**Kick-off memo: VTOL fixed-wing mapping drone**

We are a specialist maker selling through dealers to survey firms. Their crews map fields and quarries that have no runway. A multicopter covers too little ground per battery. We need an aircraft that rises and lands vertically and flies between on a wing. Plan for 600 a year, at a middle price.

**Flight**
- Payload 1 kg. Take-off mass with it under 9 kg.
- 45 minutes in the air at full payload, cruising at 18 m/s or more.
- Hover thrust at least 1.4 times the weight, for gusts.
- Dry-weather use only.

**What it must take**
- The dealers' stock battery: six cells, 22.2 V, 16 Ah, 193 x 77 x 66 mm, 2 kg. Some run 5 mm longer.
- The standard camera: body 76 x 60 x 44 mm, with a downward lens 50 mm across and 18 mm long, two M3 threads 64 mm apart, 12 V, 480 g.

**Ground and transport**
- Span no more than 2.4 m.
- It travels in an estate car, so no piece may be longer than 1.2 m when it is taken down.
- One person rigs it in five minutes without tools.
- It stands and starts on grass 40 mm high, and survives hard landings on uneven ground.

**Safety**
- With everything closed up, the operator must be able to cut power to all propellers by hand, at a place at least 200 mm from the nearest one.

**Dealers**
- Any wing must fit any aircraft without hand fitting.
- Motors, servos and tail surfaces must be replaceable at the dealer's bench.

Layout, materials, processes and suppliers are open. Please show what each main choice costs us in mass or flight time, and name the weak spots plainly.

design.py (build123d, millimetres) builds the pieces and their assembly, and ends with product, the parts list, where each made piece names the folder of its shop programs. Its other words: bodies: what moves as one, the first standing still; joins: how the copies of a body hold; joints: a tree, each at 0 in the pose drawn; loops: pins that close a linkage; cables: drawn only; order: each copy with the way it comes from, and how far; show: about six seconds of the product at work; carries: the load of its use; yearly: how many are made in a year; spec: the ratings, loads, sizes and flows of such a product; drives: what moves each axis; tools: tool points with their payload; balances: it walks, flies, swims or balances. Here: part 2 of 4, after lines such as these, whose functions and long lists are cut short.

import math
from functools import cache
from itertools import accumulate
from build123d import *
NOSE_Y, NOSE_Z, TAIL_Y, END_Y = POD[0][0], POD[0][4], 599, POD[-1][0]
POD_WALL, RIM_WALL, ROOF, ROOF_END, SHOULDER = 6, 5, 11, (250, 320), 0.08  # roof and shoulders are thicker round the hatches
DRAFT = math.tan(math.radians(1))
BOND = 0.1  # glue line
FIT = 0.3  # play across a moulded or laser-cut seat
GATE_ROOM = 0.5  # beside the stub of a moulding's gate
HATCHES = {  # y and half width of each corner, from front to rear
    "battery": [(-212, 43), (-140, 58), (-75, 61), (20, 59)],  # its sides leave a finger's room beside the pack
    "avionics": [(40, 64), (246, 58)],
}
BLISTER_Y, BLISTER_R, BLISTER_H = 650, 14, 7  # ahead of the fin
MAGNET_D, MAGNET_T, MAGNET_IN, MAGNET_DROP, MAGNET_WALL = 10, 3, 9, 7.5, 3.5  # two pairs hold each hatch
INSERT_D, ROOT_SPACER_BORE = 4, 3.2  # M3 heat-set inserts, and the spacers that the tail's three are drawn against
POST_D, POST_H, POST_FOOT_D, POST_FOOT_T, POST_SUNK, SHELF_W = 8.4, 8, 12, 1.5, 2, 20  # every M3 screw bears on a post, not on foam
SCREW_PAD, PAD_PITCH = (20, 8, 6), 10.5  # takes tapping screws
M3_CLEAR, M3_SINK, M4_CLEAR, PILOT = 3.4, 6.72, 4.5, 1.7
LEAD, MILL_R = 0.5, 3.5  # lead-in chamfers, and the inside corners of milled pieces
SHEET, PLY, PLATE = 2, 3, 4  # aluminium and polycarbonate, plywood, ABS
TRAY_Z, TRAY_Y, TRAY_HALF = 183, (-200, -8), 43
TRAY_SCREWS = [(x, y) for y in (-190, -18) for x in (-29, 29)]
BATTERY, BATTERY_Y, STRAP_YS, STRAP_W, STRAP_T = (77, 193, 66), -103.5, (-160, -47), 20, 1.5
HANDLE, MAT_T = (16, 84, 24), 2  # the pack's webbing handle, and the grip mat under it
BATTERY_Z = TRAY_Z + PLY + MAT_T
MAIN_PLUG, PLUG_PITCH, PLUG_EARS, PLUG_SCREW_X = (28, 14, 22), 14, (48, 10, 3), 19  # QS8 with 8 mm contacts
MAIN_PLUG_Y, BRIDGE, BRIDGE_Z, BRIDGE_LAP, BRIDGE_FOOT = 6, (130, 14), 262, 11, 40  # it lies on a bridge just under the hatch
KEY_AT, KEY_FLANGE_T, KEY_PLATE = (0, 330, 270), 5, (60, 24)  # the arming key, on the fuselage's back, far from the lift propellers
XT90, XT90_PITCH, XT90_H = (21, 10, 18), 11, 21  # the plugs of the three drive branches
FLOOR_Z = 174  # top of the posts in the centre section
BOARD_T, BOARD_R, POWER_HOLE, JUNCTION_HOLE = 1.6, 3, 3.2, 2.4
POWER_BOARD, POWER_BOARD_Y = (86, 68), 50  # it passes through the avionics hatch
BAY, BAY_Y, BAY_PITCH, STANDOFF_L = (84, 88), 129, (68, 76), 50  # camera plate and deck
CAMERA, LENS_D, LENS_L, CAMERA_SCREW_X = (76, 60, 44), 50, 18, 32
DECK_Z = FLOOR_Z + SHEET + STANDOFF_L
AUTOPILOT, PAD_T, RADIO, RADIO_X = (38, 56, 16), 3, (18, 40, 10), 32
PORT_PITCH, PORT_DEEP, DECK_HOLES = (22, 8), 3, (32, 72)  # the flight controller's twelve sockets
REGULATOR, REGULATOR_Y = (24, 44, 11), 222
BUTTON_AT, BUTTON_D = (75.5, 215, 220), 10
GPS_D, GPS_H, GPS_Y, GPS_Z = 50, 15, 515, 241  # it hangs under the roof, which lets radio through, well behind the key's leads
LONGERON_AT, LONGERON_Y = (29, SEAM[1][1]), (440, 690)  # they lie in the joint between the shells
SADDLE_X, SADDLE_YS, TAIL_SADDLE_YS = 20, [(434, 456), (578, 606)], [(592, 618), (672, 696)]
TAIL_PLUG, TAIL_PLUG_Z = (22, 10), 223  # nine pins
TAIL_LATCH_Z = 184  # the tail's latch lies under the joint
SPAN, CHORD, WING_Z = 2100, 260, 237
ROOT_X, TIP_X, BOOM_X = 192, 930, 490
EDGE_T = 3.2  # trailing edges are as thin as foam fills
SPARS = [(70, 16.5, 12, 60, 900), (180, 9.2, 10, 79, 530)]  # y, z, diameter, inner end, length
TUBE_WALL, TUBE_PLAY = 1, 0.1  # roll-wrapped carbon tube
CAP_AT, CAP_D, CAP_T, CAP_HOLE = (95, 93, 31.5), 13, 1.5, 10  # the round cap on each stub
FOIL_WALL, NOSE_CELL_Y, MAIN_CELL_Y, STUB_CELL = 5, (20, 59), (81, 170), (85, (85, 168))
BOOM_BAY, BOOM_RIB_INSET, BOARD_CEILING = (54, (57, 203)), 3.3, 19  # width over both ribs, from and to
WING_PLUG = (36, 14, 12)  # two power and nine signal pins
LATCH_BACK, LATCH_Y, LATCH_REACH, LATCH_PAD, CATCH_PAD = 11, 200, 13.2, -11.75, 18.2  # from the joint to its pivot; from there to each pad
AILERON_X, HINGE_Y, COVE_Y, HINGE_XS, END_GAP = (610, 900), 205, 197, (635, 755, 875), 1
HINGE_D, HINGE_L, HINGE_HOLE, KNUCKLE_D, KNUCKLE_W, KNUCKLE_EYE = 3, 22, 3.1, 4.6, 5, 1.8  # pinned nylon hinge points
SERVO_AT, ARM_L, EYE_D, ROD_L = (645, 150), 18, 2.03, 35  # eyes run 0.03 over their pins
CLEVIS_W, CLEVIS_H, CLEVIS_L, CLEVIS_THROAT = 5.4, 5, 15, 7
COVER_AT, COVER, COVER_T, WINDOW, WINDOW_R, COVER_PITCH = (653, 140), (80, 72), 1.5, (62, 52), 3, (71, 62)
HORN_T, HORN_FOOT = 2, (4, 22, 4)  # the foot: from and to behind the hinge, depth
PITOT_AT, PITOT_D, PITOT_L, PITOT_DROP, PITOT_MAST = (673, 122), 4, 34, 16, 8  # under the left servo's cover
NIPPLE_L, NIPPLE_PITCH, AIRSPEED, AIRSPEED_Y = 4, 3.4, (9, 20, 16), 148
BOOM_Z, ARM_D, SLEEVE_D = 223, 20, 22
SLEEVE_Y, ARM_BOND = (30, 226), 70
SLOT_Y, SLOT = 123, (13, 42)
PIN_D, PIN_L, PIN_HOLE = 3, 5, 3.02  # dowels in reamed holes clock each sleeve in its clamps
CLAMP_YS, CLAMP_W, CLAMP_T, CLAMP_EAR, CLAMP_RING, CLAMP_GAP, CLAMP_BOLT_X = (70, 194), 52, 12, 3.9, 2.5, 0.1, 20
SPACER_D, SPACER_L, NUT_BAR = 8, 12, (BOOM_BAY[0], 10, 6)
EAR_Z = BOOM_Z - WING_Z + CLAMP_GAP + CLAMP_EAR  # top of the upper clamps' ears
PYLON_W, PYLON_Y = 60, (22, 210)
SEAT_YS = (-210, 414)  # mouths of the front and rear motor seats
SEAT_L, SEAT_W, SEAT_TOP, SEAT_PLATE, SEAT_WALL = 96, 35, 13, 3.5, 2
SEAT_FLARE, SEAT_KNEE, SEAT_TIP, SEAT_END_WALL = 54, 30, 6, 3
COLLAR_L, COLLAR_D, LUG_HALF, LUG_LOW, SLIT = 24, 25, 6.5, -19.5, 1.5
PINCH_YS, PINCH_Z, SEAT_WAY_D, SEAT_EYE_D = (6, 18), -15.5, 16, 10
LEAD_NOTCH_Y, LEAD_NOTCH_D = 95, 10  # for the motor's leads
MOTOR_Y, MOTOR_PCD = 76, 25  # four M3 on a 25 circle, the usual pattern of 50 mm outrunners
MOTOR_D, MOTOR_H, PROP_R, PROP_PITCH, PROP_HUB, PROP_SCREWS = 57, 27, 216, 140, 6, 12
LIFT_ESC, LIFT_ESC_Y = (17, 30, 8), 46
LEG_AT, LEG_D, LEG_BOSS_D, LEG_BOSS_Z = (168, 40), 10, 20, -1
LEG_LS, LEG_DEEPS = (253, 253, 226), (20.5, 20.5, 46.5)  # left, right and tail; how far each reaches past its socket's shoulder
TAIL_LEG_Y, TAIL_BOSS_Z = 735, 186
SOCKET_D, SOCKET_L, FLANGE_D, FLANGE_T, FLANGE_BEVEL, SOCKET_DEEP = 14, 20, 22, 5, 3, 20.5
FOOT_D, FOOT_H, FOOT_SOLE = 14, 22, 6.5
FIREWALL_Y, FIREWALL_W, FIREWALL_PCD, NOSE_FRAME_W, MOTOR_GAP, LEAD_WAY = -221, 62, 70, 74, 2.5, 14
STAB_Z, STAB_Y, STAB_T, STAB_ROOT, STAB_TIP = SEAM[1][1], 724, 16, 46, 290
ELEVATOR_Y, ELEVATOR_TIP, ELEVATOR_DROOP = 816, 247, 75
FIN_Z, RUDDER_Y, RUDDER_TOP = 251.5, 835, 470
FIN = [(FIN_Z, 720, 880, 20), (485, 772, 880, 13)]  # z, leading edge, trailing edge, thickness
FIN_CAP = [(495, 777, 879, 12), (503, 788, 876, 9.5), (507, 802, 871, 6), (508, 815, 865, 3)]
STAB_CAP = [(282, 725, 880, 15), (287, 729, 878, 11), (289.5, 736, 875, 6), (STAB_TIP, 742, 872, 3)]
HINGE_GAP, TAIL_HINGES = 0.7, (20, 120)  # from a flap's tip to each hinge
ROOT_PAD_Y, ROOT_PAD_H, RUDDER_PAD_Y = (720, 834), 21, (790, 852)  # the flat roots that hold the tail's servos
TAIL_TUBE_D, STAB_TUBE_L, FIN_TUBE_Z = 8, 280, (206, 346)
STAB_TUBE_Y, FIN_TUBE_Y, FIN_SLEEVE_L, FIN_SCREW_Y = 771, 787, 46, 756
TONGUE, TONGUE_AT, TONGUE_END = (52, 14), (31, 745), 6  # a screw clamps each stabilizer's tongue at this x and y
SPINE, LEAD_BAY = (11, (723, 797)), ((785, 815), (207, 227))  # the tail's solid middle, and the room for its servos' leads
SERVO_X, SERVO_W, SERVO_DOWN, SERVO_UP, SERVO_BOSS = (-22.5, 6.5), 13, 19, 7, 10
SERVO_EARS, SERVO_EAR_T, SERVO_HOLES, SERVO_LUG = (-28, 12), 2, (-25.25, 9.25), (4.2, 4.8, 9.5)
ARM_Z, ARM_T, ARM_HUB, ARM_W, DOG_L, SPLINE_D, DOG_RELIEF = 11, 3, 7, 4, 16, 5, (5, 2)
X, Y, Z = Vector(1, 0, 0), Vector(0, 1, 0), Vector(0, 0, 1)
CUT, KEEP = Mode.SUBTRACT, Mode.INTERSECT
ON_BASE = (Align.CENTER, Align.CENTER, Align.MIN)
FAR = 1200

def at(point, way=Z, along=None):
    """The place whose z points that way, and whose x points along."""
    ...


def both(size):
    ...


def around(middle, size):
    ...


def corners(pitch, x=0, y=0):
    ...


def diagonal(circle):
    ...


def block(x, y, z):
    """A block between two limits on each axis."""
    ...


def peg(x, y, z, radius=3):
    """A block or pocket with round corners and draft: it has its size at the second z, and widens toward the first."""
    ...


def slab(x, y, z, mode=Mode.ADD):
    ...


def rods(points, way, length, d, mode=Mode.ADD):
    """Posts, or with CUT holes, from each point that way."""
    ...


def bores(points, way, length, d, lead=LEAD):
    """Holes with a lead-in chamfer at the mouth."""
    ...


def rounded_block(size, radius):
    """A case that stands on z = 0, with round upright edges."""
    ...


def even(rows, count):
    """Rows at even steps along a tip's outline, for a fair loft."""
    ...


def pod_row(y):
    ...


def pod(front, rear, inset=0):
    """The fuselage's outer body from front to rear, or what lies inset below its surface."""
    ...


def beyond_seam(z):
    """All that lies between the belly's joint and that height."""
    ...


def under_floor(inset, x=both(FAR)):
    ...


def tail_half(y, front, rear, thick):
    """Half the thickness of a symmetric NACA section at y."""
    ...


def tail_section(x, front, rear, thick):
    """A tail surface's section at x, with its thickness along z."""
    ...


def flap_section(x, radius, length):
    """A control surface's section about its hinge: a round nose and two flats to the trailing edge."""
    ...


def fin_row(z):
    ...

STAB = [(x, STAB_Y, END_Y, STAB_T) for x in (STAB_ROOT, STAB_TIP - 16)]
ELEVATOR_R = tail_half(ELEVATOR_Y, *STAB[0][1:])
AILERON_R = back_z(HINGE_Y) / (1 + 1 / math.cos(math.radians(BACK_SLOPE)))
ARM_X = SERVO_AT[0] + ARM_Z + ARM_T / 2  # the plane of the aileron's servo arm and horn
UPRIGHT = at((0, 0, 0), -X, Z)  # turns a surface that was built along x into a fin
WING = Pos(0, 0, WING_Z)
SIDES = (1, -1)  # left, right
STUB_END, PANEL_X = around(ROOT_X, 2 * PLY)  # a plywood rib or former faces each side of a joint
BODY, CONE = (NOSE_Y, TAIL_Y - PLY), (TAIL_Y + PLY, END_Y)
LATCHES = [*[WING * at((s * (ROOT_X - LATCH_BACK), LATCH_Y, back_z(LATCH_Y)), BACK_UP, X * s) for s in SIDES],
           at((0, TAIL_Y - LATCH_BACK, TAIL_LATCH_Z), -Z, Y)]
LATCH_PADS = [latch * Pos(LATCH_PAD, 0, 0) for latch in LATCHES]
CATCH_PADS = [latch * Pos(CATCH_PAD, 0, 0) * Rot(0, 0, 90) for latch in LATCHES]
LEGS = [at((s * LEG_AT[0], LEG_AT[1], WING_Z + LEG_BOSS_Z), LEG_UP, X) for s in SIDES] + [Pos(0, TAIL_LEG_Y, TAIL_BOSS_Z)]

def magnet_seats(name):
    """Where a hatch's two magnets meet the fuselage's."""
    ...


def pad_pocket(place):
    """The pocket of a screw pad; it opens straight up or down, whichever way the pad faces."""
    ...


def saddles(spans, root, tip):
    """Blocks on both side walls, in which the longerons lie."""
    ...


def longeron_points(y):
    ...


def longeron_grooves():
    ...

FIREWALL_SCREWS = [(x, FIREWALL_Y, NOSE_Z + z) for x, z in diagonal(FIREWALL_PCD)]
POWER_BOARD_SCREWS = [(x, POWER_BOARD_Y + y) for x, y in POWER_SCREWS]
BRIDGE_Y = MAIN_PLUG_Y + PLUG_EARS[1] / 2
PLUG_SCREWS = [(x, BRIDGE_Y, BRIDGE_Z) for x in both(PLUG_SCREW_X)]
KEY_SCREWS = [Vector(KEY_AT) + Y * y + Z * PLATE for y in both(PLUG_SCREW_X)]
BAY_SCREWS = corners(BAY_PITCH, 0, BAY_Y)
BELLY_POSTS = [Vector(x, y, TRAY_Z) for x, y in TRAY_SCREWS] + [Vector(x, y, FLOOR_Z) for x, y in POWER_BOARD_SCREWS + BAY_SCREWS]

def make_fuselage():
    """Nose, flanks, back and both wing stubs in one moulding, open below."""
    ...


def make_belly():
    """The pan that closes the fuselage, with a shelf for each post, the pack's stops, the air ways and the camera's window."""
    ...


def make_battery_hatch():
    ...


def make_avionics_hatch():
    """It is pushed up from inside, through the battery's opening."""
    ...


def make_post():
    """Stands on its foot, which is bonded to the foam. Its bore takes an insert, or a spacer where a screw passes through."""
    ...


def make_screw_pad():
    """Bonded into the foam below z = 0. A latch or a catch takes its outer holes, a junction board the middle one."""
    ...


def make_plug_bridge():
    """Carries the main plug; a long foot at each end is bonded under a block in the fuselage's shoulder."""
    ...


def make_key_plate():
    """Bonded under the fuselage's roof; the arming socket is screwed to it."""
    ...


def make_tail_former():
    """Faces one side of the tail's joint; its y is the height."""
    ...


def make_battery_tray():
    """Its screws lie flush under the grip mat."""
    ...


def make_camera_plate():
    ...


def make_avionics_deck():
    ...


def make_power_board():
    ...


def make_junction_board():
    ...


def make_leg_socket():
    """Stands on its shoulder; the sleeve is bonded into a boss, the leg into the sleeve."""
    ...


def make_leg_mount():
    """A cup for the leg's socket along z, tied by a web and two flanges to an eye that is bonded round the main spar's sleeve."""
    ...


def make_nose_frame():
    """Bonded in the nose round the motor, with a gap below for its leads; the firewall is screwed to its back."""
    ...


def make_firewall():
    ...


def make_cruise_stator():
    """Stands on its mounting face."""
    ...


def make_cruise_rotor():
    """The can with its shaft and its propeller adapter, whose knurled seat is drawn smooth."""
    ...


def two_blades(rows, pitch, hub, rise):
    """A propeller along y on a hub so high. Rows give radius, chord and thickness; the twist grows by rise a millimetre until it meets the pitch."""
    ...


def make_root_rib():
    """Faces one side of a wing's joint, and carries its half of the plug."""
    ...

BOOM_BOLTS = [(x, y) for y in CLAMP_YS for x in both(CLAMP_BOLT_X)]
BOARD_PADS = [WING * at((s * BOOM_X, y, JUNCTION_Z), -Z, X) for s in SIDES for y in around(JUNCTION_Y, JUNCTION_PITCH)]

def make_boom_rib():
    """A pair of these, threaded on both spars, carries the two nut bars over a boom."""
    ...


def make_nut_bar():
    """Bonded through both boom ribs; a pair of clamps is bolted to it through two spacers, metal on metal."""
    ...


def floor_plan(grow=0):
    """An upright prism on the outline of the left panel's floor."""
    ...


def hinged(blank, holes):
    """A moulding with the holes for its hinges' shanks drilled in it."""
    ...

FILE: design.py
@cache
def make_left_wing_floor():
    """Closes the cells and the spar channels; the pylon covers its notch, and the servo's frame lies in its rebate."""
    spar_y, spar_z, d, start, length = SPARS[1]
    with BuildPart() as floor:
        add(floor_plan())
        add(under_floor(FOIL_WALL), mode=KEEP)
        add(under_floor(0), mode=CUT)
        rods([(start, spar_y, spar_z)], X, length + 1, d + FIT, CUT)  # a shallow groove clears the rear spar
        slab(around(BOOM_X, BOOM_BAY[0] + FIT), (BOOM_BAY[1][0] - FIT, FAR), both(50), CUT)
        for size, radius, deep in (([side + 2 * GATE_ROOM for side in COVER], 5, COVER_T), (WINDOW, WINDOW_R, FOIL_WALL)):
            with BuildSketch():
                with Locations(COVER_AT):
                    RectangleRounded(*size, radius)
            extrude(amount=deep, mode=CUT)
        rods([(x, y, 0) for x, y in corners(COVER_PITCH, *COVER_AT)], Z, FOIL_WALL, 6 + FIT, CUT)
    return floor.part


def make_right_wing_floor():
    return mirror(make_left_wing_floor(), Plane.YZ)


def knuckle_slots(xs):
    """Notches in a flap's nose for its hinges."""
    for x in xs:
        slab(around(x, KNUCKLE_W + 1), (-10, KNUCKLE_D / 2 + LEAD), both(10), CUT)


AILERON_CHORD = Vector(0, CHORD - HINGE_Y, EDGE_T / 2 - AILERON_R)
AILERON_WAY = AILERON_CHORD.normalized()


@cache
def aileron_blank():
    """About its hinge line, with the flat underside level."""
    start, end = AILERON_X[0] + END_GAP, AILERON_X[1] - END_GAP
    with BuildPart() as flap:
        extrude(Face(flap_section(start, AILERON_R, AILERON_CHORD.length)).rotate(Axis.X, -Y.get_angle(AILERON_WAY)), amount=end - start, dir=X)
        knuckle_slots(HINGE_XS)
        slab(around(ARM_X, HORN_T + FIT), (HORN_FOOT[0] - FIT / 2, HORN_FOOT[1] + FIT / 2), (-10, HORN_FOOT[2] - AILERON_R), CUT)
    return flap.part


def make_left_aileron():
    return hinged(aileron_blank(), [(X * x, AILERON_WAY) for x in HINGE_XS])


def make_right_aileron():
    return mirror(make_left_aileron(), Plane.YZ)


def make_horn():
    """Flat; the hinge line passes through its origin, x is aft and y is up."""
    with BuildPart() as horn:
        with BuildSketch() as plan:
            top = HORN_FOOT[2] - AILERON_R
            Polygon((HORN_FOOT[0], top), (HORN_FOOT[0], -AILERON_R - 1), (-6, -ARM_L - 0.5), (0, -ARM_L - 5.5),
                    (HORN_FOOT[1], -AILERON_R - 1), (HORN_FOOT[1], top), align=None)
            fillet([v for v in plan.vertices() if v.Y < -ARM_L], 3)
            with Locations((0, -ARM_L)):
                Circle(EYE_D / 2, mode=CUT)
        extrude(amount=HORN_T)
    return horn.part


def make_clevis():
    """A fork head with its bolt along x and its M2 thread along +y."""
    with BuildPart() as clevis:
        rods([(-CLEVIS_W / 2, 0, 0)], X, CLEVIS_W, CLEVIS_H)
        slab(both(CLEVIS_W / 2), (0, CLEVIS_THROAT + 2), both(CLEVIS_H / 2))
        rods([(0, CLEVIS_THROAT, 0)], Y, CLEVIS_L - CLEVIS_THROAT, 4.4)
        slab(both(HORN_T / 2 + 0.15), (-CLEVIS_H, CLEVIS_THROAT), both(CLEVIS_H), CUT)
        rods([(0, CLEVIS_THROAT, 0)], Y, CLEVIS_L, 2, CUT)
        rods([(-CLEVIS_W / 2, 0, 0)], X, CLEVIS_W, EYE_D, CUT)
    return clevis.part


def make_servo_frame():
    with BuildPart() as frame:
        with BuildSketch():
            RectangleRounded(*COVER, 5)
            RectangleRounded(*WINDOW, WINDOW_R, mode=CUT)
        extrude(amount=COVER_T)
        with Locations(*corners(COVER_PITCH)):
            Cone(2.8, 2.8 - FOIL_WALL * DRAFT, FOIL_WALL, align=ON_BASE)
        rods([(x, y, 0) for x, y in corners(COVER_PITCH)], Z, FOIL_WALL, PILOT, CUT)
    return frame.part


@cache
def servo_cover():
    """Carries the aileron's servo on two lugs."""
    x, y = SERVO_AT
    with BuildPart() as cover:
        with BuildSketch():
            with Locations(COVER_AT):
                RectangleRounded(*COVER, 5)
            with Locations((ARM_X, y)):
                RectangleRounded(ARM_T + 1, 20, 1, mode=CUT)
            with Locations(*corners(COVER_PITCH, *COVER_AT)):
                Circle(1.3, mode=CUT)
        extrude(amount=-COVER_T)
        chamfer(cover.faces().sort_by(Axis.Z)[0].outer_wire().edges(), 0.6)
        for hole in SERVO_HOLES:
            add(peg((x - SERVO_LUG[0], x + 2), around(y + hole, SERVO_LUG[1]), (0, SERVO_LUG[2]), 1).cut(block((x, FAR), both(FAR), both(FAR))))
        rods([(x, y + hole, SERVO_W / 2) for hole in SERVO_HOLES], -X, 7, PILOT, CUT)
    return cover.part


def make_left_servo_cover():
    """It also carries the airspeed probe and its sensor."""
    with BuildPart() as cover:
        add(servo_cover())
        rods([(*PITOT_AT, 0)], -Z, COVER_T, PITOT_MAST + 2 * BOND, CUT)
    return cover.part


def make_right_servo_cover():
    return mirror(servo_cover(), Plane.YZ)


# ================================================================ booms
def make_pylon():
    """The fairing between wing and boom. It hangs on the four spacers and rests on the upper clamps' ears."""
    axis = BOOM_Z - WING_Z
    low = axis + 0.5
    with BuildPart() as pylon:
        add(peg(both(PYLON_W / 2), PYLON_Y, (8, low), 12))
        add(under_floor(0), mode=KEEP)
        rods([(0, 0, axis)], Y, CHORD, SLEEVE_D, CUT)
        add(peg(both(SLOT[0] / 2), around(SLOT_Y, SLOT[1]), (low, 1)), mode=CUT)
        for y in CLAMP_YS:
            slab(both(CLAMP_W / 2 + FIT), around(y, CLAMP_T + 2 * FIT), (low, EAR_Z), CUT)
            slab(both(CLAMP_BOLT_X), around(y, CLAMP_T + 2 * FIT), (low, 1), CUT)
        rods([(x, y, 1) for x, y in BOOM_BOLTS], -Z, 1 - low, SPACER_D + FIT, CUT)
    return pylon.part


def make_boom_sleeve():
    """The middle of the boom: both arms are bonded into it, and the wires enter by its slot."""
    with BuildPart() as sleeve:
        rods([(0, SLEEVE_Y[0], 0)], Y, SLEEVE_Y[1] - SLEEVE_Y[0], SLEEVE_D)
        rods([(0, SLEEVE_Y[0], 0)], Y, SLEEVE_Y[1] - SLEEVE_Y[0], ARM_D, CUT)
        with BuildSketch():
            with Locations((0, SLOT_Y)):
                SlotOverall(SLOT[1], SLOT[0], rotation=90)
            with Locations(*[(0, y) for y in CLAMP_YS]):
                Circle(PIN_HOLE / 2)
        extrude(amount=SLEEVE_D, mode=CUT)
    return sleeve.part


def make_boom_clamp():
    """Half of a clamp; the ears of a pair close by 0.2 and meet, which sets the squeeze. The upper one takes the boom's dowel."""
    with BuildPart() as clamp:
        with BuildSketch(Plane.XZ) as section:
            Circle(SLEEVE_D / 2 + CLAMP_RING)
            with Locations((0, -CLAMP_GAP)):
                Rectangle(CLAMP_W, CLAMP_EAR, align=(Align.CENTER, Align.MAX))
                Rectangle(CLAMP_W, SLEEVE_D, align=(Align.CENTER, Align.MIN), mode=CUT)
            fillet([v for v in section.vertices() if abs(v.Y + CLAMP_GAP + CLAMP_EAR) < 0.01 and abs(v.X) < SLEEVE_D], MILL_R)
            Circle(SLEEVE_D / 2, mode=CUT)
        extrude(amount=CLAMP_T / 2, both=True)
        rods([(x, 0, 0) for x in both(CLAMP_BOLT_X)], -Z, SLEEVE_D, M4_CLEAR, CUT)
        rods([(0, 0, 0)], -Z, SLEEVE_D, PIN_HOLE, CUT)
    return clamp.part


def seat_plan(inset=0):
    """Corners of the motor seat's channel seen from above, from the collar's right round the tip."""
    right = [(COLLAR_D / 2 - inset, COLLAR_L + (SEAT_END_WALL if inset else 0)), (SEAT_W / 2 - inset, SEAT_FLARE), (SEAT_W / 2 - inset, SEAT_L + 5 * inset)]
    return right + [(-x, y) for x, y in reversed(right)]


def collar_section():
    """The pinch collar seen along the arm."""
    with BuildSketch() as section:
        Circle(COLLAR_D / 2)
        Rectangle(2 * LUG_HALF, -LUG_LOW, align=(Align.CENTER, Align.MAX))
        fillet([v for v in section.vertices() if LUG_LOW + 1 < v.Y < 0 and abs(abs(v.X) - LUG_HALF) < 0.01], MILL_R)
    return section.sketch


def make_motor_seat():
    """From the mouth of its collar along +y: a pinch collar, then a channel that holds the controller under the motor."""
    motor_screws = [(x, MOTOR_Y + y, SEAT_TOP) for x, y in diagonal(MOTOR_PCD)]
    with BuildPart() as seat:
        with BuildSketch(Plane.XY.offset(SEAT_TOP)):
            Polygon(*seat_plan(), align=None)
        extrude(amount=-2 * SEAT_TOP)
        with BuildSketch(Plane.YZ):
            Polygon((SEAT_KNEE, -SEAT_TOP), (SEAT_L, -SEAT_TOP), (SEAT_L, SEAT_TIP), align=None)
        extrude(amount=SEAT_W, both=True, mode=CUT)
        with BuildSketch(Plane.XY.offset(SEAT_TOP - SEAT_PLATE)) as pocket:
            Polygon(*seat_plan(SEAT_WALL), align=None)
            fillet(pocket.vertices().group_by(Axis.Y)[0], MILL_R)
        extrude(amount=-2 * SEAT_TOP, mode=CUT)
        extrude(Plane.XZ * collar_section(), amount=-COLLAR_L)
        bores([(0, 0, 0)], Y, COLLAR_L, ARM_D)
        rods([(0, COLLAR_L, 0)], Y, SEAT_END_WALL + MILL_R, SEAT_WAY_D, CUT)
        slab(both(SLIT / 2), (0, COLLAR_L + SEAT_END_WALL), (LUG_LOW, 0), CUT)
        rods([(0, y, PINCH_Z) for y in PINCH_YS], X, LUG_HALF, M3_CLEAR, CUT)
        rods([(0, y, PINCH_Z) for y in PINCH_YS], -X, LUG_HALF, 3, CUT)
        rods(motor_screws, -Z, SEAT_PLATE, M3_CLEAR, CUT)
        rods([(0, MOTOR_Y, SEAT_TOP)], -Z, SEAT_PLATE, SEAT_EYE_D, CUT)
        rods([(0, LEAD_NOTCH_Y, SEAT_TOP)], -Z, SEAT_PLATE, LEAD_NOTCH_D, CUT)
        slab(both(LEAD_NOTCH_D / 2), (LEAD_NOTCH_Y, SEAT_L), (0, SEAT_TOP), CUT)
    return seat.part


def make_lift_stator():
    """Base, bearing tube and twelve wound teeth of a 5008 outrunner, on its mounting face."""
    with BuildPart() as stator:
        with BuildSketch():
            Circle(22)
            with PolarLocations(22, 4):
                Circle(8, mode=CUT)
        extrude(amount=4)
        rods([(0, 0, 0)], Z, MOTOR_H - 6.5, 18)
        rods([(0, 0, 6)], Z, 14, 47)
        rods([(0, 0, 9)], Z, 8, 50)
        with Locations((0, 0, 13)), PolarLocations(20, 12):
            Box(15, 2, 15, mode=CUT)
        rods([(0, 0, 0)], Z, MOTOR_H, 6.1, CUT)
        rods([(x, y, 0) for x, y in diagonal(MOTOR_PCD)], Z, 4, 3, CUT)
    return stator.part


def make_lift_bell():
    """The magnet ring on six spokes, with its shaft and the propeller's seat."""
    with BuildPart() as bell:
        rods([(0, 0, 5)], Z, MOTOR_H - 7, MOTOR_D)
        chamfer(bell.edges().group_by(Axis.Z)[-1], 2)
        rods([(0, 0, 5)], Z, MOTOR_H - 9.5, 50.5, CUT)
        with Locations((0, 0, MOTOR_H - 3)), PolarLocations(18, 6):
            Cylinder(6, 6, mode=CUT)
        rods([(0, 0, MOTOR_H - 6)], Z, 6, 20)
        rods([(0, 0, 1)], Z, MOTOR_H - 2, 6)
        rods([(0, 0, MOTOR_H)], Z, 4, 4)
        chamfer(bell.edges().group_by(Axis.Z)[-1], 0.4)
        rods([(0, y, MOTOR_H) for y in around(0, PROP_SCREWS)], -Z, 6, 3, CUT)
    return bell.part


@cache
def lift_propeller():
    """17 x 5.5 inch, along y, for turning anticlockwise seen from above."""
    rows = [(7, 15, 5), (26, 18, 4.2), (48, 29, 3.8), (75, 35, 3.4), (110, 32, 2.8), (150, 26, 2.2), (185, 19, 1.6), (207, 12, 1.1), (PROP_R, 5, 0.7)]
    with BuildPart() as propeller:
        two_blades(rows, PROP_PITCH, PROP_HUB, 0.45)
        bores([(0, 0, 0)], Z, PROP_HUB, 4.05, 0.3)
        rods([(0, y, 0) for y in around(0, PROP_SCREWS)], Z, PROP_HUB, 3.1, CUT)
    return propeller.part


def make_anticlockwise_propeller():
    return lift_propeller()


def make_clockwise_propeller():
    return mirror(lift_propeller(), Plane.YZ)


# ================================================================ tail
ELEVATOR_SERVOS = [at((s * (STAB_ROOT + END_GAP - ARM_Z), ELEVATOR_Y, STAB_Z), X * s, Y) for s in (1, -1)]
RUDDER_SERVO = at((0, RUDDER_Y, FIN_Z + END_GAP - ARM_Z), Z, Y)
STAB_LOCKS = [Vector(s * TONGUE_AT[0], TONGUE_AT[1], STAB_Z - PLATE / 2) for s in SIDES]
ROOT_LOCKS = [*STAB_LOCKS, Vector(0, FIN_SCREW_Y, FIN_Z)]  # the tops of the posts that the tongues and the fin are drawn down on
RUDDER_ENDS = [(z, tail_half(RUDDER_Y, *fin_row(z)[1:])) for z in (FIN_Z + END_GAP, RUDDER_TOP)]
ELEVATOR_ENDS = [(x, ELEVATOR_R) for x in (STAB_ROOT + END_GAP, ELEVATOR_TIP)]


def servo_pocket(place, grow=0):
    """A snug bed for a tail servo's case, and room for its ears."""
    play = BOND + grow
    return [block((ends[0] - play, ends[1] + play), both(SERVO_W / 2 + play), (floor - grow, 30)).moved(place)
            for ends, floor in ((SERVO_EARS, 0), (SERVO_X, -SERVO_DOWN))]


@cache
def tail_body():
    """Both halves of the tail: it carries three servos, the roots of stabilizer and fin, and the tail leg."""
    leg = (0, TAIL_LEG_Y, TAIL_BOSS_Z)
    with BuildPart() as room:
        add(pod(TAIL_Y, LEAD_BAY[0][0] + 5, POD_WALL))
        slab(both(SADDLE_X + 2), *LEAD_BAY)
        for root in (170, 270):
            add(saddles([*TAIL_SADDLE_YS, (SPINE[1][0] + 6, END_Y)], root, STAB_Z), mode=CUT)
            add(peg(both(SPINE[0]), SPINE[1], (root, STAB_Z), 8), mode=CUT)
        add(peg(both(SADDLE_X + 5), TAIL_SADDLE_YS[0], (180, TAIL_LATCH_Z + 12)), mode=CUT)
    with BuildPart() as cone:
        add(pod(*CONE))
        with Locations((0, BLISTER_Y, round(pod_row(BLISTER_Y)[2]) + BLISTER_H - BLISTER_R)):
            Sphere(BLISTER_R)
        with BuildSketch(Plane.YZ):
            with Locations((sum(ROOT_PAD_Y) / 2, STAB_Z)):
                RectangleRounded(ROOT_PAD_Y[1] - ROOT_PAD_Y[0], ROOT_PAD_H, 6)
        extrude(amount=STAB_ROOT, both=True)
        add(Solid.extrude(Face(tail_section(*FIN[0])).moved(UPRIGHT), Z * (STAB_Z + 2 - FIN_Z)) & block(both(20), (0, RUDDER_Y), (0, FAR)))
        add(peg(both(ROOT_PAD_H / 2), RUDDER_PAD_Y, (STAB_Z + 2, FIN_Z), 4))
        rods([leg], Z, 12, LEG_BOSS_D + 2)
        add(room.part, mode=CUT)
        bores([leg], Z, SOCKET_DEEP, SOCKET_D + 2 * BOND)
        rods([leg], Z, LEG_DEEPS[2], LEG_D + BOND, CUT)
        longeron_grooves()
        pad_pocket(CATCH_PADS[2])
        for place in (*ELEVATOR_SERVOS, RUDDER_SERVO):
            add(servo_pocket(place), mode=CUT)
        rods([(-FAR / 2, STAB_TUBE_Y, STAB_Z)], X, FAR, TAIL_TUBE_D + BOND, CUT)
        for s, floor in zip(SIDES, STAB_LOCKS):
            slab((floor.X - s * (TONGUE_END + LEAD), s * FAR), around(floor.Y, TONGUE[1] + 1), (floor.Z, floor.Z + PLATE + 2 * FIT), CUT)
        rods(ROOT_LOCKS, -Z, POST_H, POST_D + 4 * BOND, CUT)
        rods([lock - Z * (POST_H - POST_FOOT_T) for lock in ROOT_LOCKS], -Z, 70, POST_FOOT_D + FIT, CUT)  # all three screws are driven from below
        rods([(0, FIN_TUBE_Y, FIN_Z)], -Z, FIN_SLEEVE_L, TAIL_TUBE_D + 2 * TUBE_WALL + BOND, CUT)
    return cone.part


def make_tail_cone():
    with BuildPart() as cone:
        add(tail_body())
        add(beyond_seam(0), mode=CUT)
    return cone.part


def make_tail_belly():
    with BuildPart() as belly:
        add(tail_body())
        add(beyond_seam(FAR), mode=CUT)
    return belly.part


def tail_holes(tip, hinge, way):
    """From the pins of a tail flap's two hinges, that way."""
    return [(Vector(tip - inward, hinge, 0), way) for inward in TAIL_HINGES]


def fixed_surface(rows, cap, hinge, ends, tube, tube_end):
    """A stabilizer or fin along x, with the bay for its flap and the hole for its tube."""
    add(Solid.make_loft([tail_section(*row) for row in rows], True))
    add(Solid.make_loft([tail_section(*row) for row in even(rows[1:] + cap, 8)]))
    slab((0, ends[1][0] + END_GAP), (hinge - ends[0][1] - HINGE_GAP, FAR), both(20), CUT)
    bores([(rows[0][0], tube, 0)], X, tube_end - rows[0][0] + 1, TAIL_TUBE_D + BOND)


def stabilizer_blank():
    with BuildPart() as stabilizer:
        fixed_surface(STAB, STAB_CAP, ELEVATOR_Y, ELEVATOR_ENDS, STAB_TUBE_Y, STAB_TUBE_L / 2)
        slab((0, TONGUE_AT[0] - TONGUE_END + TONGUE[0]), around(TONGUE_AT[1], TONGUE[1] + 2 * BOND), both(PLATE / 2 + BOND), CUT)
    return stabilizer.part


def make_stabilizer():
    return hinged(stabilizer_blank(), tail_holes(ELEVATOR_TIP, ELEVATOR_Y, -Y))


def make_tongue():
    """Bonded into a stabilizer and clamped in the tail, which holds that on and sets its incidence; about its insert."""
    with BuildPart() as tongue:
        with BuildSketch():
            with Locations((TONGUE[0] / 2 - TONGUE_END, 0)):
                RectangleRounded(*TONGUE, 4)
            Circle(INSERT_D / 2, mode=CUT)
        extrude(amount=PLATE)
    return tongue.part


def fin_blank():
    """A screw draws the post in its root down on the pedestal, ahead of its tube."""
    with BuildPart() as fin:
        fixed_surface(FIN, FIN_CAP, RUDDER_Y, RUDDER_ENDS, FIN_TUBE_Y, FIN_TUBE_Z[1])
        rods([(FIN_Z, FIN_SCREW_Y, 0)], X, POST_H, POST_FOOT_D + 2 * BOND, CUT)
    return fin.part


def make_fin():
    return hinged(fin_blank(), tail_holes(RUDDER_TOP, RUDDER_Y, -Y))


def flap_blank(ends, hinge):
    """An elevator or the rudder along x about its hinge; ends gives x and the nose's radius at its root plate and at its tip."""
    (root, radius), (tip, tip_radius) = ends
    with BuildPart() as flap:
        add(Solid.make_loft([flap_section(root + PLATE, radius, END_Y - hinge), flap_section(tip, tip_radius, END_Y - hinge)], True))
        knuckle_slots([tip - inward for inward in TAIL_HINGES])
    return flap.part


def control_surface(ends, hinge):
    with BuildPart() as flap:
        add(hinged(flap_blank(ends, hinge), tail_holes(ends[1][0], 0, Y)))
        rods([(ends[0][0] + PLATE, 0, 0)], X, DOG_RELIEF[1], DOG_RELIEF[0], CUT)  # for the head of the dog's screw
    return flap.part


def flap_root(ends, hinge):
    """The plate on a flap's root; it pushes onto the servo's dog."""
    root, radius = ends[0]
    with BuildPart() as plate:
        extrude(Face(flap_section(root, radius, END_Y - hinge)), amount=PLATE, dir=X)
        rods([(root, 0, 0)], X, PLATE, ARM_HUB + FIT, CUT)
        slab((root, root + PLATE), (0, DOG_L + 0.5), both(ARM_W / 2), CUT)
    return plate.part


def make_elevator():
    return control_surface(ELEVATOR_ENDS, ELEVATOR_Y)


def make_elevator_root():
    return flap_root(ELEVATOR_ENDS, ELEVATOR_Y)


def make_rudder():
    return control_surface(RUDDER_ENDS, RUDDER_Y)


def make_rudder_root():
    return flap_root(RUDDER_ENDS, RUDDER_Y)


# ================================================================ bought units
def make_servo_case():
    with BuildPart() as case:
        slab(SERVO_X, both(SERVO_W / 2), (-SERVO_DOWN, SERVO_UP))
        fillet(case.edges().filter_by(Axis.Z), 1)
        slab(SERVO_EARS, both(SERVO_W / 2), (0, SERVO_EAR_T))
        rods([(0, 0, SERVO_UP)], Z, SERVO_BOSS - SERVO_UP, 12)
        rods([(-8, 0, SERVO_UP)], Z, SERVO_BOSS - SERVO_UP - 1, 7)
        rods([(0, 0, SERVO_BOSS)], -Z, 6, SPLINE_D + 0.1, CUT)
        rods([(0, 0, SERVO_BOSS - 6)], Z, 1.2, SPLINE_D + 2.1, CUT)
        rods([(x, 0, 0) for x in SERVO_HOLES], Z, SERVO_EAR_T, 2.4, CUT)
    return case.part


def make_servo_arm():
    """An aileron servo's output shaft, with its arm along +x and the screw that holds it on."""
    with BuildPart() as output:
        rods([(0, 0, SERVO_BOSS - 5.9)], Z, ARM_Z - SERVO_BOSS + 5.9, SPLINE_D)
        rods([(0, 0, ARM_Z)], Z, ARM_T, ARM_HUB)
        rods([(0, 0, ARM_Z + ARM_T)], Z, 1.6, 4)
        with BuildSketch(Plane.XY.offset(ARM_Z + ARM_T / 2)):
            Rectangle(ARM_L, ARM_W, align=(Align.MIN, Align.CENTER))
            with Locations((ARM_L, 0)):
                Circle(2.8)
                Circle(EYE_D / 2, mode=CUT)
        extrude(amount=HORN_T / 2, both=True)
    return output.part


def make_servo_stub():
    """A tail servo's output shaft; its 25-tooth spline is drawn round."""
    with BuildPart() as shaft:
        rods([(0, 0, ARM_Z + ARM_T - 1)], -Z, ARM_Z + ARM_T - SERVO_BOSS + 4.9, SPLINE_D)
        rods([(0, 0, SERVO_BOSS - 5.9)], Z, 1, SPLINE_D + 2)  # its shoulder inside the case
        rods([(0, 0, ARM_Z + ARM_T - 1)], -Z, 6, 2, CUT)
    return shaft.part


def make_servo_dog():
    """A short servo arm along +x, screwed onto the spline; the flap's root pushes over it."""
    with BuildPart() as dog:
        with BuildSketch(Plane.XY.offset(ARM_Z)):
            Circle(ARM_HUB / 2)
            Rectangle(DOG_L, ARM_W, align=(Align.MIN, Align.CENTER))
        extrude(amount=ARM_T)
        chamfer(dog.edges().group_by(Axis.Z)[-1], LEAD)
        rods([(0, 0, ARM_Z)], Z, ARM_T - 1, SPLINE_D, CUT)  # its teeth are drawn round
        rods([(0, 0, ARM_Z)], Z, ARM_T, 2.2, CUT)
    return dog.part


def make_tube(d, length):
    """Carbon tube along z; its outside runs a tenth under size."""
    with BuildPart() as tube:
        with BuildSketch():
            Circle((d - TUBE_PLAY) / 2)
            Circle(d / 2 - TUBE_WALL, mode=CUT)
        extrude(amount=length)
        chamfer([e for e in tube.edges().filter_by(GeomType.CIRCLE) if e.radius > d / 2 - TUBE_WALL / 2], 0.3)
    return tube.part


def hinge_shank():
    """Along +y from a hinge's pin, with a pointed end; its barbs are drawn smooth."""
    start = KNUCKLE_D / 2 + LEAD
    rods([(0, start, 0)], Y, HINGE_L - start - 2, HINGE_D)
    add(Solid.make_cone(HINGE_D / 2, 0.6, 2, Plane((0, HINGE_L - 2, 0), z_dir=Y)))


def make_hinge_fork():
    """The fixed half of a hinge point, with its pin along x."""
    with BuildPart() as fork:
        rods([(-KNUCKLE_W / 2, 0, 0)], X, KNUCKLE_W, KNUCKLE_D)
        slab(both(KNUCKLE_W / 2), (0, KNUCKLE_D), both(HINGE_D / 2 + 0.1))
        slab(both(KNUCKLE_EYE / 2 + 0.05), both(KNUCKLE_D / 2 + 0.3), both(KNUCKLE_D), CUT)
        rods([(-KNUCKLE_W / 2, 0, 0)], X, KNUCKLE_W, 1.2)
        hinge_shank()
    return fork.part


def make_hinge_eye():
    with BuildPart() as eye:
        rods([(-KNUCKLE_EYE / 2, 0, 0)], X, KNUCKLE_EYE, KNUCKLE_D)
        slab(both(KNUCKLE_EYE / 2), (0, KNUCKLE_D), both(1.1))
        rods([(-KNUCKLE_W / 2, 0, 0)], X, KNUCKLE_W, 1.25, CUT)
        hinge_shank()
    return eye.part


def make_case(size, radius=2):
    """A closed electronic unit."""
    with BuildPart() as case:
        rounded_block(size, radius)
        chamfer(case.edges().group_by(Axis.Z)[-1], min(0.8, size[2] / 4))
    return case.part


def make_controller(size):
    """A motor controller with a finned back."""
    with BuildPart() as controller:
        rounded_block(size, 1.5)
        with Locations((0, 0, size[2])), GridLocations(3.5, 0, int(size[0] / 3.5) - 1, 1):
            Box(1.8, size[1] - 6, 4, mode=CUT)
    return controller.part


def make_autopilot():
    with BuildPart() as autopilot:
        rounded_block(AUTOPILOT, 3)
        chamfer(autopilot.edges().group_by(Axis.Z)[-1], 1)
        with Locations((0, 0, AUTOPILOT[2])), GridLocations(*PORT_PITCH, 2, 6):
            Box(10, 4.5, 2 * PORT_DEEP, mode=CUT)  # keyed sockets
    return autopilot.part


def make_battery():
    with BuildPart() as battery:
        Box(*BATTERY, align=ON_BASE)
        fillet(battery.edges(), 3)
        with BuildSketch(Plane.YZ):
            with Locations((0, BATTERY[2])):
                RectangleRounded(HANDLE[1], 2 * HANDLE[2], 16)
                RectangleRounded(HANDLE[1] - 2 * STRAP_T, 2 * (HANDLE[2] - STRAP_T), 16 - STRAP_T, mode=CUT)
        extrude(amount=HANDLE[0] / 2, both=True)
    return battery.part


def make_strap():
    """Round the battery and the tray, from the tray's underside."""
    wide, high = BATTERY[0], BATTERY[2] + PLY + MAT_T
    with BuildPart() as strap:
        with BuildSketch(Plane.XZ):
            with Locations((0, high / 2)):
                RectangleRounded(wide + 2 * STRAP_T, high + 2 * STRAP_T, STRAP_T + 1)
                Rectangle(wide, high, mode=CUT)
        extrude(amount=STRAP_W / 2, both=True)
    return strap.part


def make_camera():
    with BuildPart() as camera:
        rounded_block(CAMERA, 4)
        rods([(0, 0, 0)], -Z, LENS_L, LENS_D)
        bores([(0, 0, -LENS_L)], Z, 2, LENS_D - 12, 1.5)
        rods([(x, 0, 0) for x in both(CAMERA_SCREW_X)], Z, 6, 3, CUT)
    return camera.part


def make_puck(d, high, edge):
    with BuildPart() as puck:
        Cylinder(d / 2, high, align=ON_BASE)
        fillet(puck.edges().group_by(Axis.Z)[-1], edge)
    return puck.part


def make_button():
    with BuildPart() as button:
        rods([(0, 0, 0)], -Z, 12, BUTTON_D)
        rods([(0, 0, 0)], Z, 1.5, BUTTON_D + 3)
        rods([(0, 0, 0)], Z, 3, BUTTON_D - 3)
    return button.part


def make_plug(size, male):
    """One half of a keyed plug; it mates on z = 0 and its body lies toward -z."""
    wide, high, deep = size
    with BuildPart() as plug:
        slab(both(wide / 2), both(high / 2), (-deep, 0))
        play = 0 if male else 0.05
        with BuildSketch():
            Trapezoid(wide - 4 + 2 * play, high - 4 + 2 * play, 80)
        extrude(amount=6 if male else -6.2, mode=Mode.ADD if male else CUT)
    return plug.part


def make_main_plug():
    """The aircraft's half of the main connector, with two ears on its -y side; its pins are dead while it is open."""
    wide, long, thick = PLUG_EARS
    with BuildPart() as plug:
        add(make_plug(MAIN_PLUG, True))
        slab(both(wide / 2), (-MAIN_PLUG[1] / 2, thick - MAIN_PLUG[1] / 2), (-long, 0))
        rods([(x, 0, -long / 2) for x in both(PLUG_SCREW_X)], -Y, MAIN_PLUG[1], M3_CLEAR, CUT)
    return plug.part


def make_arming_socket():
    """Lies in the drives' plus lead, under the fuselage's roof; its flange has two threads."""
    with BuildPart() as socket:
        add(make_plug(MAIN_PLUG, False))
        for s in (1, -1):
            slab((s * MAIN_PLUG[0] / 2, s * PLUG_EARS[0] / 2), both(MAIN_PLUG[1] / 2), (-KEY_FLANGE_T, 0))
        rods([(x, 0, 0) for x in both(PLUG_SCREW_X)], -Z, KEY_FLANGE_T, 3, CUT)
    return socket.part


def make_arming_key():
    """A plug whose two pins are bridged, with a finger loop."""
    with BuildPart() as key:
        add(make_plug(MAIN_PLUG, True))
        with BuildSketch(Plane.XZ):
            with Locations((0, -MAIN_PLUG[2] - 10)):
                Circle(12)
                Circle(9, mode=CUT)
        extrude(amount=2, both=True)
    return key.part


def make_stub_cap():
    with BuildPart() as cap:
        add(make_puck(CAP_D, CAP_T, 1))
        rods([(0, 0, 0)], -Z, 4, CAP_HOLE + 0.4)
        chamfer(cap.edges().group_by(Axis.Z)[0], LEAD)
    return cap.part


def make_magnet():
    with BuildPart() as magnet:
        Cylinder(MAGNET_D / 2, MAGNET_T, align=ON_BASE)
        chamfer(magnet.edges().filter_by(GeomType.CIRCLE), 0.2)
    return magnet.part


def make_foot():
    with BuildPart() as foot:
        Cylinder(FOOT_D / 2, FOOT_H, align=ON_BASE)
        fillet(foot.edges().group_by(Axis.Z)[0], 4)
        chamfer(foot.edges().group_by(Axis.Z)[-1], 1)
        rods([(0, 0, FOOT_SOLE)], Z, FOOT_H, LEG_D - 0.4, CUT)  # stretched onto the leg
    return foot.part


def make_ring(d, bore, length, way=-Z):
    """An insert, spacer or washer: a sleeve from z = 0 that way."""
    with BuildPart() as ring:
        rods([(0, 0, 0)], way, length, d)
        rods([(0, 0, 0)], way, length, bore, CUT)
    return ring.part

def make_latch():
    """A 40 mm toggle latch, shut: base, lever and bail. The bail reaches toward +x; the lever has two holes for the driver."""
    with BuildPart() as latch:
        slab((-21, 3), both(3.2), (0, 0.8))
        with BuildSketch(Plane.XZ):
            with Locations((0, 4.6)):
                Circle(4.2)
            with Locations((-22, 8)):
                Circle(0.8)
            make_hull()
        extrude(amount=4.7, both=True)
        slab((-30, 10), both(3.1), (0.8, 8), CUT)
        slab((-25, -20), both(4.7), (8, 8.8))
        rods([(0, -5.2, 5)], Y, 10.4, 2)
        with BuildLine(Plane.XY.offset(3.6)):
            path = FilletPolyline((-4, -4), (-4, -6.6), (LATCH_REACH + 0.9, -6.6), (LATCH_REACH + 0.9, 6.6), (-4, 6.6), (-4, 4), radius=1.6)
        with BuildSketch(Plane((-4, -4, 3.6), z_dir=Y)):
            Circle(0.9)
        sweep(path=path)
        rods([(x, 0, 0) for x in around(LATCH_PAD, PAD_PITCH)], Z, 0.8, 2.5, CUT)
        rods([(x, 0, 0.8) for x in around(LATCH_PAD, PAD_PITCH)], Z, 10, 5, CUT)
    return latch.part


def make_catch():
    """The latch's catch plate, in the latch's coordinates."""
    with BuildPart() as catch:
        slab((LATCH_REACH, LATCH_REACH + 9), both(8.5), (0, 0.8))
        fillet(catch.edges().filter_by(Axis.Z), 1.2)
        slab((LATCH_REACH - 0.8, LATCH_REACH), both(3.75), (0, 5.6))
        slab((LATCH_REACH - 0.8, LATCH_REACH + 1.5), both(3.75), (4.8, 5.6))
        rods([(CATCH_PAD, y, 0) for y in around(0, PAD_PITCH)], Z, 0.8, 2.5, CUT)
    return catch.part


def make_screw(d, length, head_d, head_h, style):
    """The head bears on z = 0, the shank points to -z; a countersunk head ends on z = 0."""
    with BuildPart() as screw:
        rods([(0, 0, 0)], -Z, length, d)
        chamfer(screw.edges().group_by(Axis.Z)[0], d * (0.3 if style == "pan" else 0.12))
        if style == "countersunk":
            Cone(d / 2, head_d / 2, head_h, align=(Align.CENTER, Align.CENTER, Align.MAX))
        else:
            Cylinder(head_d / 2, head_h, align=ON_BASE)
            fillet(screw.edges().group_by(Axis.Z)[-1], head_h * {"cap": 0.1, "button": 0.8, "pan": 0.45}[style])
        top = 0 if style == "countersunk" else head_h
        with BuildSketch(Plane.XY.offset(top)):
            if style == "pan":
                Rectangle(head_d * 0.55, 0.5)
                Rectangle(0.5, head_d * 0.55)
            else:
                RegularPolygon(d * (0.42 if style == "cap" else 0.33), 6, major_radius=False)
        extrude(amount=-0.36 * d, mode=CUT)
    return screw.part


def make_pushrod():
    """Threaded rod, from z = 0 down."""
    with BuildPart() as rod:
        rods([(0, 0, 0)], -Z, ROD_L, 2)
        chamfer(rod.edges().filter_by(GeomType.CIRCLE), 0.24)
    return rod.part


def make_nut(across, high, bore, over_collar=0):
    """A plain nut, or a lock nut that is so high over its nylon collar."""
    with BuildPart() as nut:
        with BuildSketch():
            RegularPolygon(across / 2, 6, major_radius=False)
        extrude(amount=high)
        if over_collar:
            rods([(0, 0, 0)], Z, over_collar, 0.92 * across)
        rods([(0, 0, 0)], Z, max(high, over_collar), bore, CUT)
    return nut.part


def make_standoff():
    with BuildPart() as standoff:
        with BuildSketch():
            RegularPolygon(5.5 / 2, 6, major_radius=False)
        extrude(amount=STANDOFF_L)
        rods([(0, 0, 0)], -Z, 6, 3)
        rods([(0, 0, STANDOFF_L)], -Z, 8, 3, CUT)
    return standoff.part


def make_pitot():
    """A pitot-static probe on a short mast, under z = 0: the bore in its nose leads to one nipple, four side holes to the other."""
    nipples, knee = [(x, 0, 0) for x in around(0, NIPPLE_PITCH)], Z * -PITOT_DROP
    with BuildPart() as pitot:
        rods([knee], -Y, PITOT_L, PITOT_D)
        chamfer(pitot.edges().group_by(Axis.Y)[0], 1)
        rods([(0, 0, 0)], -Z, PITOT_DROP + PITOT_D, PITOT_MAST)
        chamfer(pitot.edges().group_by(Axis.Z)[0], 1.5)
        rods([(0, 0, -COVER_T)], -Z, 1, PITOT_MAST + 6)
        rods(nipples, Z, NIPPLE_L, 2)
        rods(nipples, Z, NIPPLE_L, 1, CUT)
        rods([knee - Y * PITOT_L], Y, 10, 1.4, CUT)  # its two passages are drawn only at their mouths
        for way in (X, Z):
            rods([knee - Y * (PITOT_L - 14) - way * PITOT_D], way, 2 * PITOT_D, 0.8, CUT)
    return pitot.part


def make_pin(length):
    with BuildPart() as pin:
        Cylinder(PIN_D / 2, length, align=ON_BASE)
        chamfer(pin.edges().filter_by(GeomType.CIRCLE), 0.3)
    return pin.part


# ================================================================ where the copies stand
SEATS = [Pos(s * BOOM_X, y, BOOM_Z) * Rot(0, 0, turn) for s in SIDES for y, turn in zip(SEAT_YS, (180, 0))]
MOTORS = [seat * Pos(0, MOTOR_Y, SEAT_TOP) for seat in SEATS]  # front left, rear left, front right, rear right
PROPELLERS = [motor * Pos(0, 0, MOTOR_H) for motor in MOTORS]
ARM_YS = [(SEAT_YS[0] - COLLAR_L, SLEEVE_Y[0] + ARM_BOND), (SLEEVE_Y[1] - ARM_BOND, SEAT_YS[1] + COLLAR_L)]
CRUISE = at((0, FIREWALL_Y, NOSE_Z), -Y, X)
LEG_ENDS = [top * Pos(0, 0, deep - length) for top, deep, length in zip(LEGS, LEG_DEEPS, LEG_LS)]
HINGES = [Vector(s * ARM_X, HINGE_Y, WING_Z + AILERON_R) for s in SIDES]
AILERON_SERVOS = [at((s * SERVO_AT[0], SERVO_AT[1], WING_Z + SERVO_W / 2), X * s, Y) for s in SIDES]
ARM_EYES = [Vector(s * ARM_X, SERVO_AT[1], WING_Z + SERVO_W / 2 - ARM_L) for s in SIDES]
HORN_EYES = [hinge - Z * ARM_L for hinge in HINGES]
ROD_WAY = (HORN_EYES[0] - ARM_EYES[0]).normalized()
CLEVISES = [at(eye, X.cross(ROD_WAY * way), X) for eyes in zip(ARM_EYES, HORN_EYES) for eye, way in zip(eyes, (1, -1))]
STAB_PLACES = [at((0, 0, STAB_Z), Z * s, X * s) for s in SIDES]
ELEVATOR_WAY = Y.rotate(Axis.X, -ELEVATOR_DROOP)
ELEVATOR_PLACES = [at((0, ELEVATOR_Y, STAB_Z), (X * s).cross(ELEVATOR_WAY), X * s) for s in SIDES]
SERVOS = [*AILERON_SERVOS, *ELEVATOR_SERVOS, RUDDER_SERVO]
MAGNETS = [seat for name in HATCHES for seat in magnet_seats(name)]
POSTS = [*[Pos(top - Z * POST_H) for top in BELLY_POSTS + ROOT_LOCKS], at(ROOT_LOCKS[2] + Z * POST_H, -Z)]  # belly, tail, fin
BOOM_SCREWS = [(s * BOOM_X + x, y) for s in SIDES for x, y in BOOM_BOLTS]
MAIN_PLUG_AT = Vector(0, MAIN_PLUG_Y, BRIDGE_Z + MAIN_PLUG[1] / 2)
FEED_Z = FOIL_WALL + XT90[1] / 2
RUDDER_PLACE = Pos(0, RUDDER_Y, 0) * UPRIGHT
TAIL_FLAP_PLACES = [*ELEVATOR_PLACES, RUDDER_PLACE]
HINGE_EYES = [*[WING * at((s * x, HINGE_Y, AILERON_R), X.cross(AILERON_WAY), X) for s in SIDES for x in HINGE_XS],
              *[place * Pos(tip - inward, 0, 0) for place, tip in zip(TAIL_FLAP_PLACES, (ELEVATOR_TIP, ELEVATOR_TIP, RUDDER_TOP)) for inward in TAIL_HINGES]]
HINGE_FORKS = [at(eye.position, Plane(eye).x_dir.cross(-Y), Plane(eye).x_dir) for eye in HINGE_EYES]
AUTOPILOT_Z = DECK_Z + SHEET + PAD_T


def turned(place, along):
    """The same place with its x pointing along."""
    return at(place.position, Plane(place).z_dir, along)


def in_both_wings(xs, length):
    """Places in the left wing, then the right, for a straight piece that begins at each x."""
    return [WING * Pos(s * (x + length / 2) - length / 2, 0, 0) for s in SIDES for x in xs]


TAIL_OUTPUTS = [turned(place, way) for place, way in zip(SERVOS[2:], (ELEVATOR_WAY, ELEVATOR_WAY, Y))]

if __name__ == "__main__":
    root_rib, boom_rib, nut_bar, tail_former, tongue = make_root_rib(), make_boom_rib(), make_nut_bar(), make_tail_former(), make_tongue()
    post, screw_pad, leg_mount, leg_socket = make_post(), make_screw_pad(), make_leg_mount(), make_leg_socket()
    servo_frame, horn, pushrod, junction_board = make_servo_frame(), make_horn(), make_pushrod(), make_junction_board()
    pylon, boom_sleeve, boom_clamp, motor_seat = make_pylon(), make_boom_sleeve(), make_boom_clamp(), make_motor_seat()
    stabilizer, elevator, elevator_root = make_stabilizer(), make_elevator(), make_elevator_root()
    lift_stator, lift_bell, lift_controller = make_lift_stator(), make_lift_bell(), make_controller(LIFT_ESC)
    clockwise, anticlockwise = make_clockwise_propeller(), make_anticlockwise_propeller()
    servo_case, servo_arm, servo_stub, servo_dog = make_servo_case(), make_servo_arm(), make_servo_stub(), make_servo_dog()
    hinge_fork, hinge_eye, stub_cap, magnet = make_hinge_fork(), make_hinge_eye(), make_stub_cap(), make_magnet()
    main_spar, rear_spar = (make_tube(d, length) for _, _, d, _, length in SPARS)
    main_sleeve, rear_sleeve = (make_tube(d + 2 * TUBE_WALL, 2 * STUB_END) for _, _, d, *_ in SPARS)
    front_arm, rear_arm = (make_tube(ARM_D, end - start) for start, end in ARM_YS)
    leg, tail_leg = (make_tube(LEG_D, length) for length in LEG_LS[1:])
    longeron = make_tube(TAIL_TUBE_D, LONGERON_Y[1] - LONGERON_Y[0])
    foot, strap, latch, catch, pin = make_foot(), make_strap(), make_latch(), make_catch(), make_pin(PIN_L)
    wing_plug, wing_socket, clevis = make_plug(WING_PLUG, True), make_plug(WING_PLUG, False), make_clevis()
    feed_plug, feed_socket = make_plug(XT90, True), make_plug(XT90, False)
    insert_m3, spacer, standoff = make_ring(INSERT_D, 3, 4), make_ring(SPACER_D, 4.3, SPACER_L), make_standoff()
    root_spacer = make_ring(INSERT_D, ROOT_SPACER_BORE, POST_H)
    button_m3x6, button_m3x8, button_m3x12 = (make_screw(3, length, 5.7, 1.65, "button") for length in (6, 8, 12))
    button_m4x8, button_m4x25 = (make_screw(4, length, 7.6, 2.2, "button") for length in (8, 25))
    cap_m3x8, cap_m3x10, cap_m3x12 = (make_screw(3, length, 5.5, 3, "cap") for length in (8, 10, 12))
    lock_nut_m2, nut_m2, sunk_m3x8 = make_nut(4, 1.6, 2, 2.2), make_nut(4, 1.6, 2), make_screw(3, 8, 6.7, 1.86, "countersunk")
    cap_m2x10, pan_m2x5, tapping = make_screw(2, 10, 3.8, 2, "cap"), make_screw(2, 5, 4, 1.6, "pan"), make_screw(2.2, 6.5, 4.2, 1.8, "pan")
    assembly = Compound(children=[
        # fuselage
        Location() * make_fuselage(),  # Fuselage-1
        Location() * make_belly(),  # Belly-1
        Location() * make_tail_cone(),  # Tail cone-1
        Location() * make_tail_belly(),  # Tail belly-1
        Location() * make_battery_hatch(),  # Battery hatch-1
        Location() * make_avionics_hatch(),  # Avionics hatch-1
        *[Pos(seat - Z * MAGNET_T) * magnet for seat in MAGNETS],  # Ledge magnet
        *[Pos(seat) * magnet for seat in MAGNETS],  # Hatch magnet
        *[at(point, Y) * longeron for point in longeron_points(LONGERON_Y[0])],  # Longeron
        *[at((0, y, 0), -Y, X) * tail_former for y in (TAIL_Y, CONE[0])],  # Tail former
        WING * at((-STUB_END, *SPARS[0][:2]), X) * main_sleeve,  # Main spar sleeve-1
        WING * at((-STUB_END, *SPARS[1][:2]), X) * rear_sleeve,  # Rear spar sleeve-1
        *[WING * Pos(s * CAP_AT[0], *CAP_AT[1:]) * stub_cap for s in SIDES],  # Stub cap
        *[top * leg_mount for top in LEGS[:2]],  # Leg mount
        *[top * leg_socket for top in LEGS],  # Leg socket
        *[end * leg for end in LEG_ENDS[:2]],  # Leg
        LEG_ENDS[2] * tail_leg,  # Tail leg-1
        *[end * Pos(0, 0, -FOOT_SOLE) * foot for end in LEG_ENDS],  # Foot
        *[place * post for place in POSTS],  # Post
        *[place * screw_pad for place in LATCH_PADS + CATCH_PADS + BOARD_PADS],  # Screw pad
        *[place * latch for place in LATCHES],  # Latch
        *[place * catch for place in LATCHES],  # Latch catch
        *[place * Pos(x, 0, 0.8) * tapping for place in LATCH_PADS for x in around(0, PAD_PITCH)],  # Latch screw
        *[place * Pos(x, 0, 0.8) * tapping for place in CATCH_PADS for x in around(0, PAD_PITCH)],  # Catch screw
        # supply, avionics and camera
        Pos(0, 0, TRAY_Z) * make_battery_tray(),  # Battery tray-1
        *[Pos(top) * insert_m3 for top in BELLY_POSTS],  # Post insert
        *[Pos(x, y, TRAY_Z + PLY) * sunk_m3x8 for x, y in TRAY_SCREWS],  # Tray screw
        Pos(0, BATTERY_Y, TRAY_Z + PLY) * make_case((BATTERY[0] - 5, BATTERY[1] - 5, MAT_T), 3),  # Grip mat-1
        Pos(0, BATTERY_Y, BATTERY_Z) * make_battery(),  # Battery-1
        *[Pos(0, y, TRAY_Z) * strap for y in STRAP_YS],  # Battery strap
        Pos(0, BRIDGE_Y, BRIDGE_Z - PLATE) * make_plug_bridge(),  # Plug bridge-1
        at(MAIN_PLUG_AT, -Y, X) * make_main_plug(),  # Main plug-1
        *[Pos(point) * insert_m3 for point in PLUG_SCREWS],  # Plug insert
        *[Pos(Vector(point) + Z * PLUG_EARS[2]) * button_m3x8 for point in PLUG_SCREWS],  # Plug screw
        at(MAIN_PLUG_AT, Y, -X) * make_plug(MAIN_PLUG, False),  # Main socket-1
        at(KEY_AT, Z, Y) * make_key_plate(),  # Key plate-1
        at(KEY_AT, Z, Y) * make_arming_socket(),  # Arming socket-1
        *[Pos(point) * button_m3x8 for point in KEY_SCREWS],  # Socket screw
        at(KEY_AT, -Z, -Y) * make_arming_key(),  # Arming key-1
        Pos(0, POWER_BOARD_Y, FLOOR_Z) * make_power_board(),  # Power board-1
        *[Pos(x, y, FLOOR_Z + BOARD_T) * button_m3x6 for x, y in POWER_BOARD_SCREWS],  # Board screw
        Pos(0, REGULATOR_Y, FLOOR_Z) * make_controller(REGULATOR),  # Servo regulator-1
        Pos(0, BAY_Y, FLOOR_Z) * make_camera_plate(),  # Camera plate-1
        Pos(0, BAY_Y, FLOOR_Z + SHEET) * make_camera(),  # Camera-1
        *[at((x, BAY_Y, FLOOR_Z), -Z) * button_m3x6 for x in both(CAMERA_SCREW_X)],  # Camera screw
        *[Pos(x, y, FLOOR_Z + SHEET) * standoff for x, y in BAY_SCREWS],  # Standoff
        Pos(0, BAY_Y, DECK_Z) * make_avionics_deck(),  # Avionics deck-1
        *[Pos(x, y, DECK_Z + SHEET) * button_m3x6 for x, y in BAY_SCREWS],  # Deck screw
        Pos(0, BAY_Y, DECK_Z + SHEET) * make_case((*AUTOPILOT[:2], PAD_T), 3),  # Damping pad-1
        Pos(0, BAY_Y, AUTOPILOT_Z) * make_autopilot(),  # Flight controller-1
        Pos(RADIO_X, BAY_Y, DECK_Z + SHEET) * make_case(RADIO),  # Radio receiver-1
        Pos(-RADIO_X, BAY_Y, DECK_Z + SHEET) * make_case(RADIO),  # Telemetry radio-1
        Pos(0, GPS_Y, GPS_Z) * make_puck(GPS_D, GPS_H, 5),  # Satellite receiver-1
        at(BUTTON_AT, X) * make_button(),  # Arming button-1
        at((0, TAIL_Y, TAIL_PLUG_Z), Y, -X) * make_plug((*TAIL_PLUG, 10), False),  # Tail socket-1
        at((0, TAIL_Y, TAIL_PLUG_Z), -Y, X) * make_plug((*TAIL_PLUG, 10), True),  # Tail plug-1
        # cruise drive
        CRUISE * make_nose_frame(),  # Nose frame-1
        CRUISE * Pos(0, 0, -SHEET) * make_firewall(),  # Firewall-1
        *[at(point, Y) * insert_m3 for point in FIREWALL_SCREWS],  # Firewall insert
        *[at(Vector(point) + Y * SHEET, Y) * button_m3x6 for point in FIREWALL_SCREWS],  # Firewall screw
        CRUISE * make_cruise_stator(),  # Cruise stator-1
        CRUISE * make_cruise_rotor(),  # Cruise rotor-1
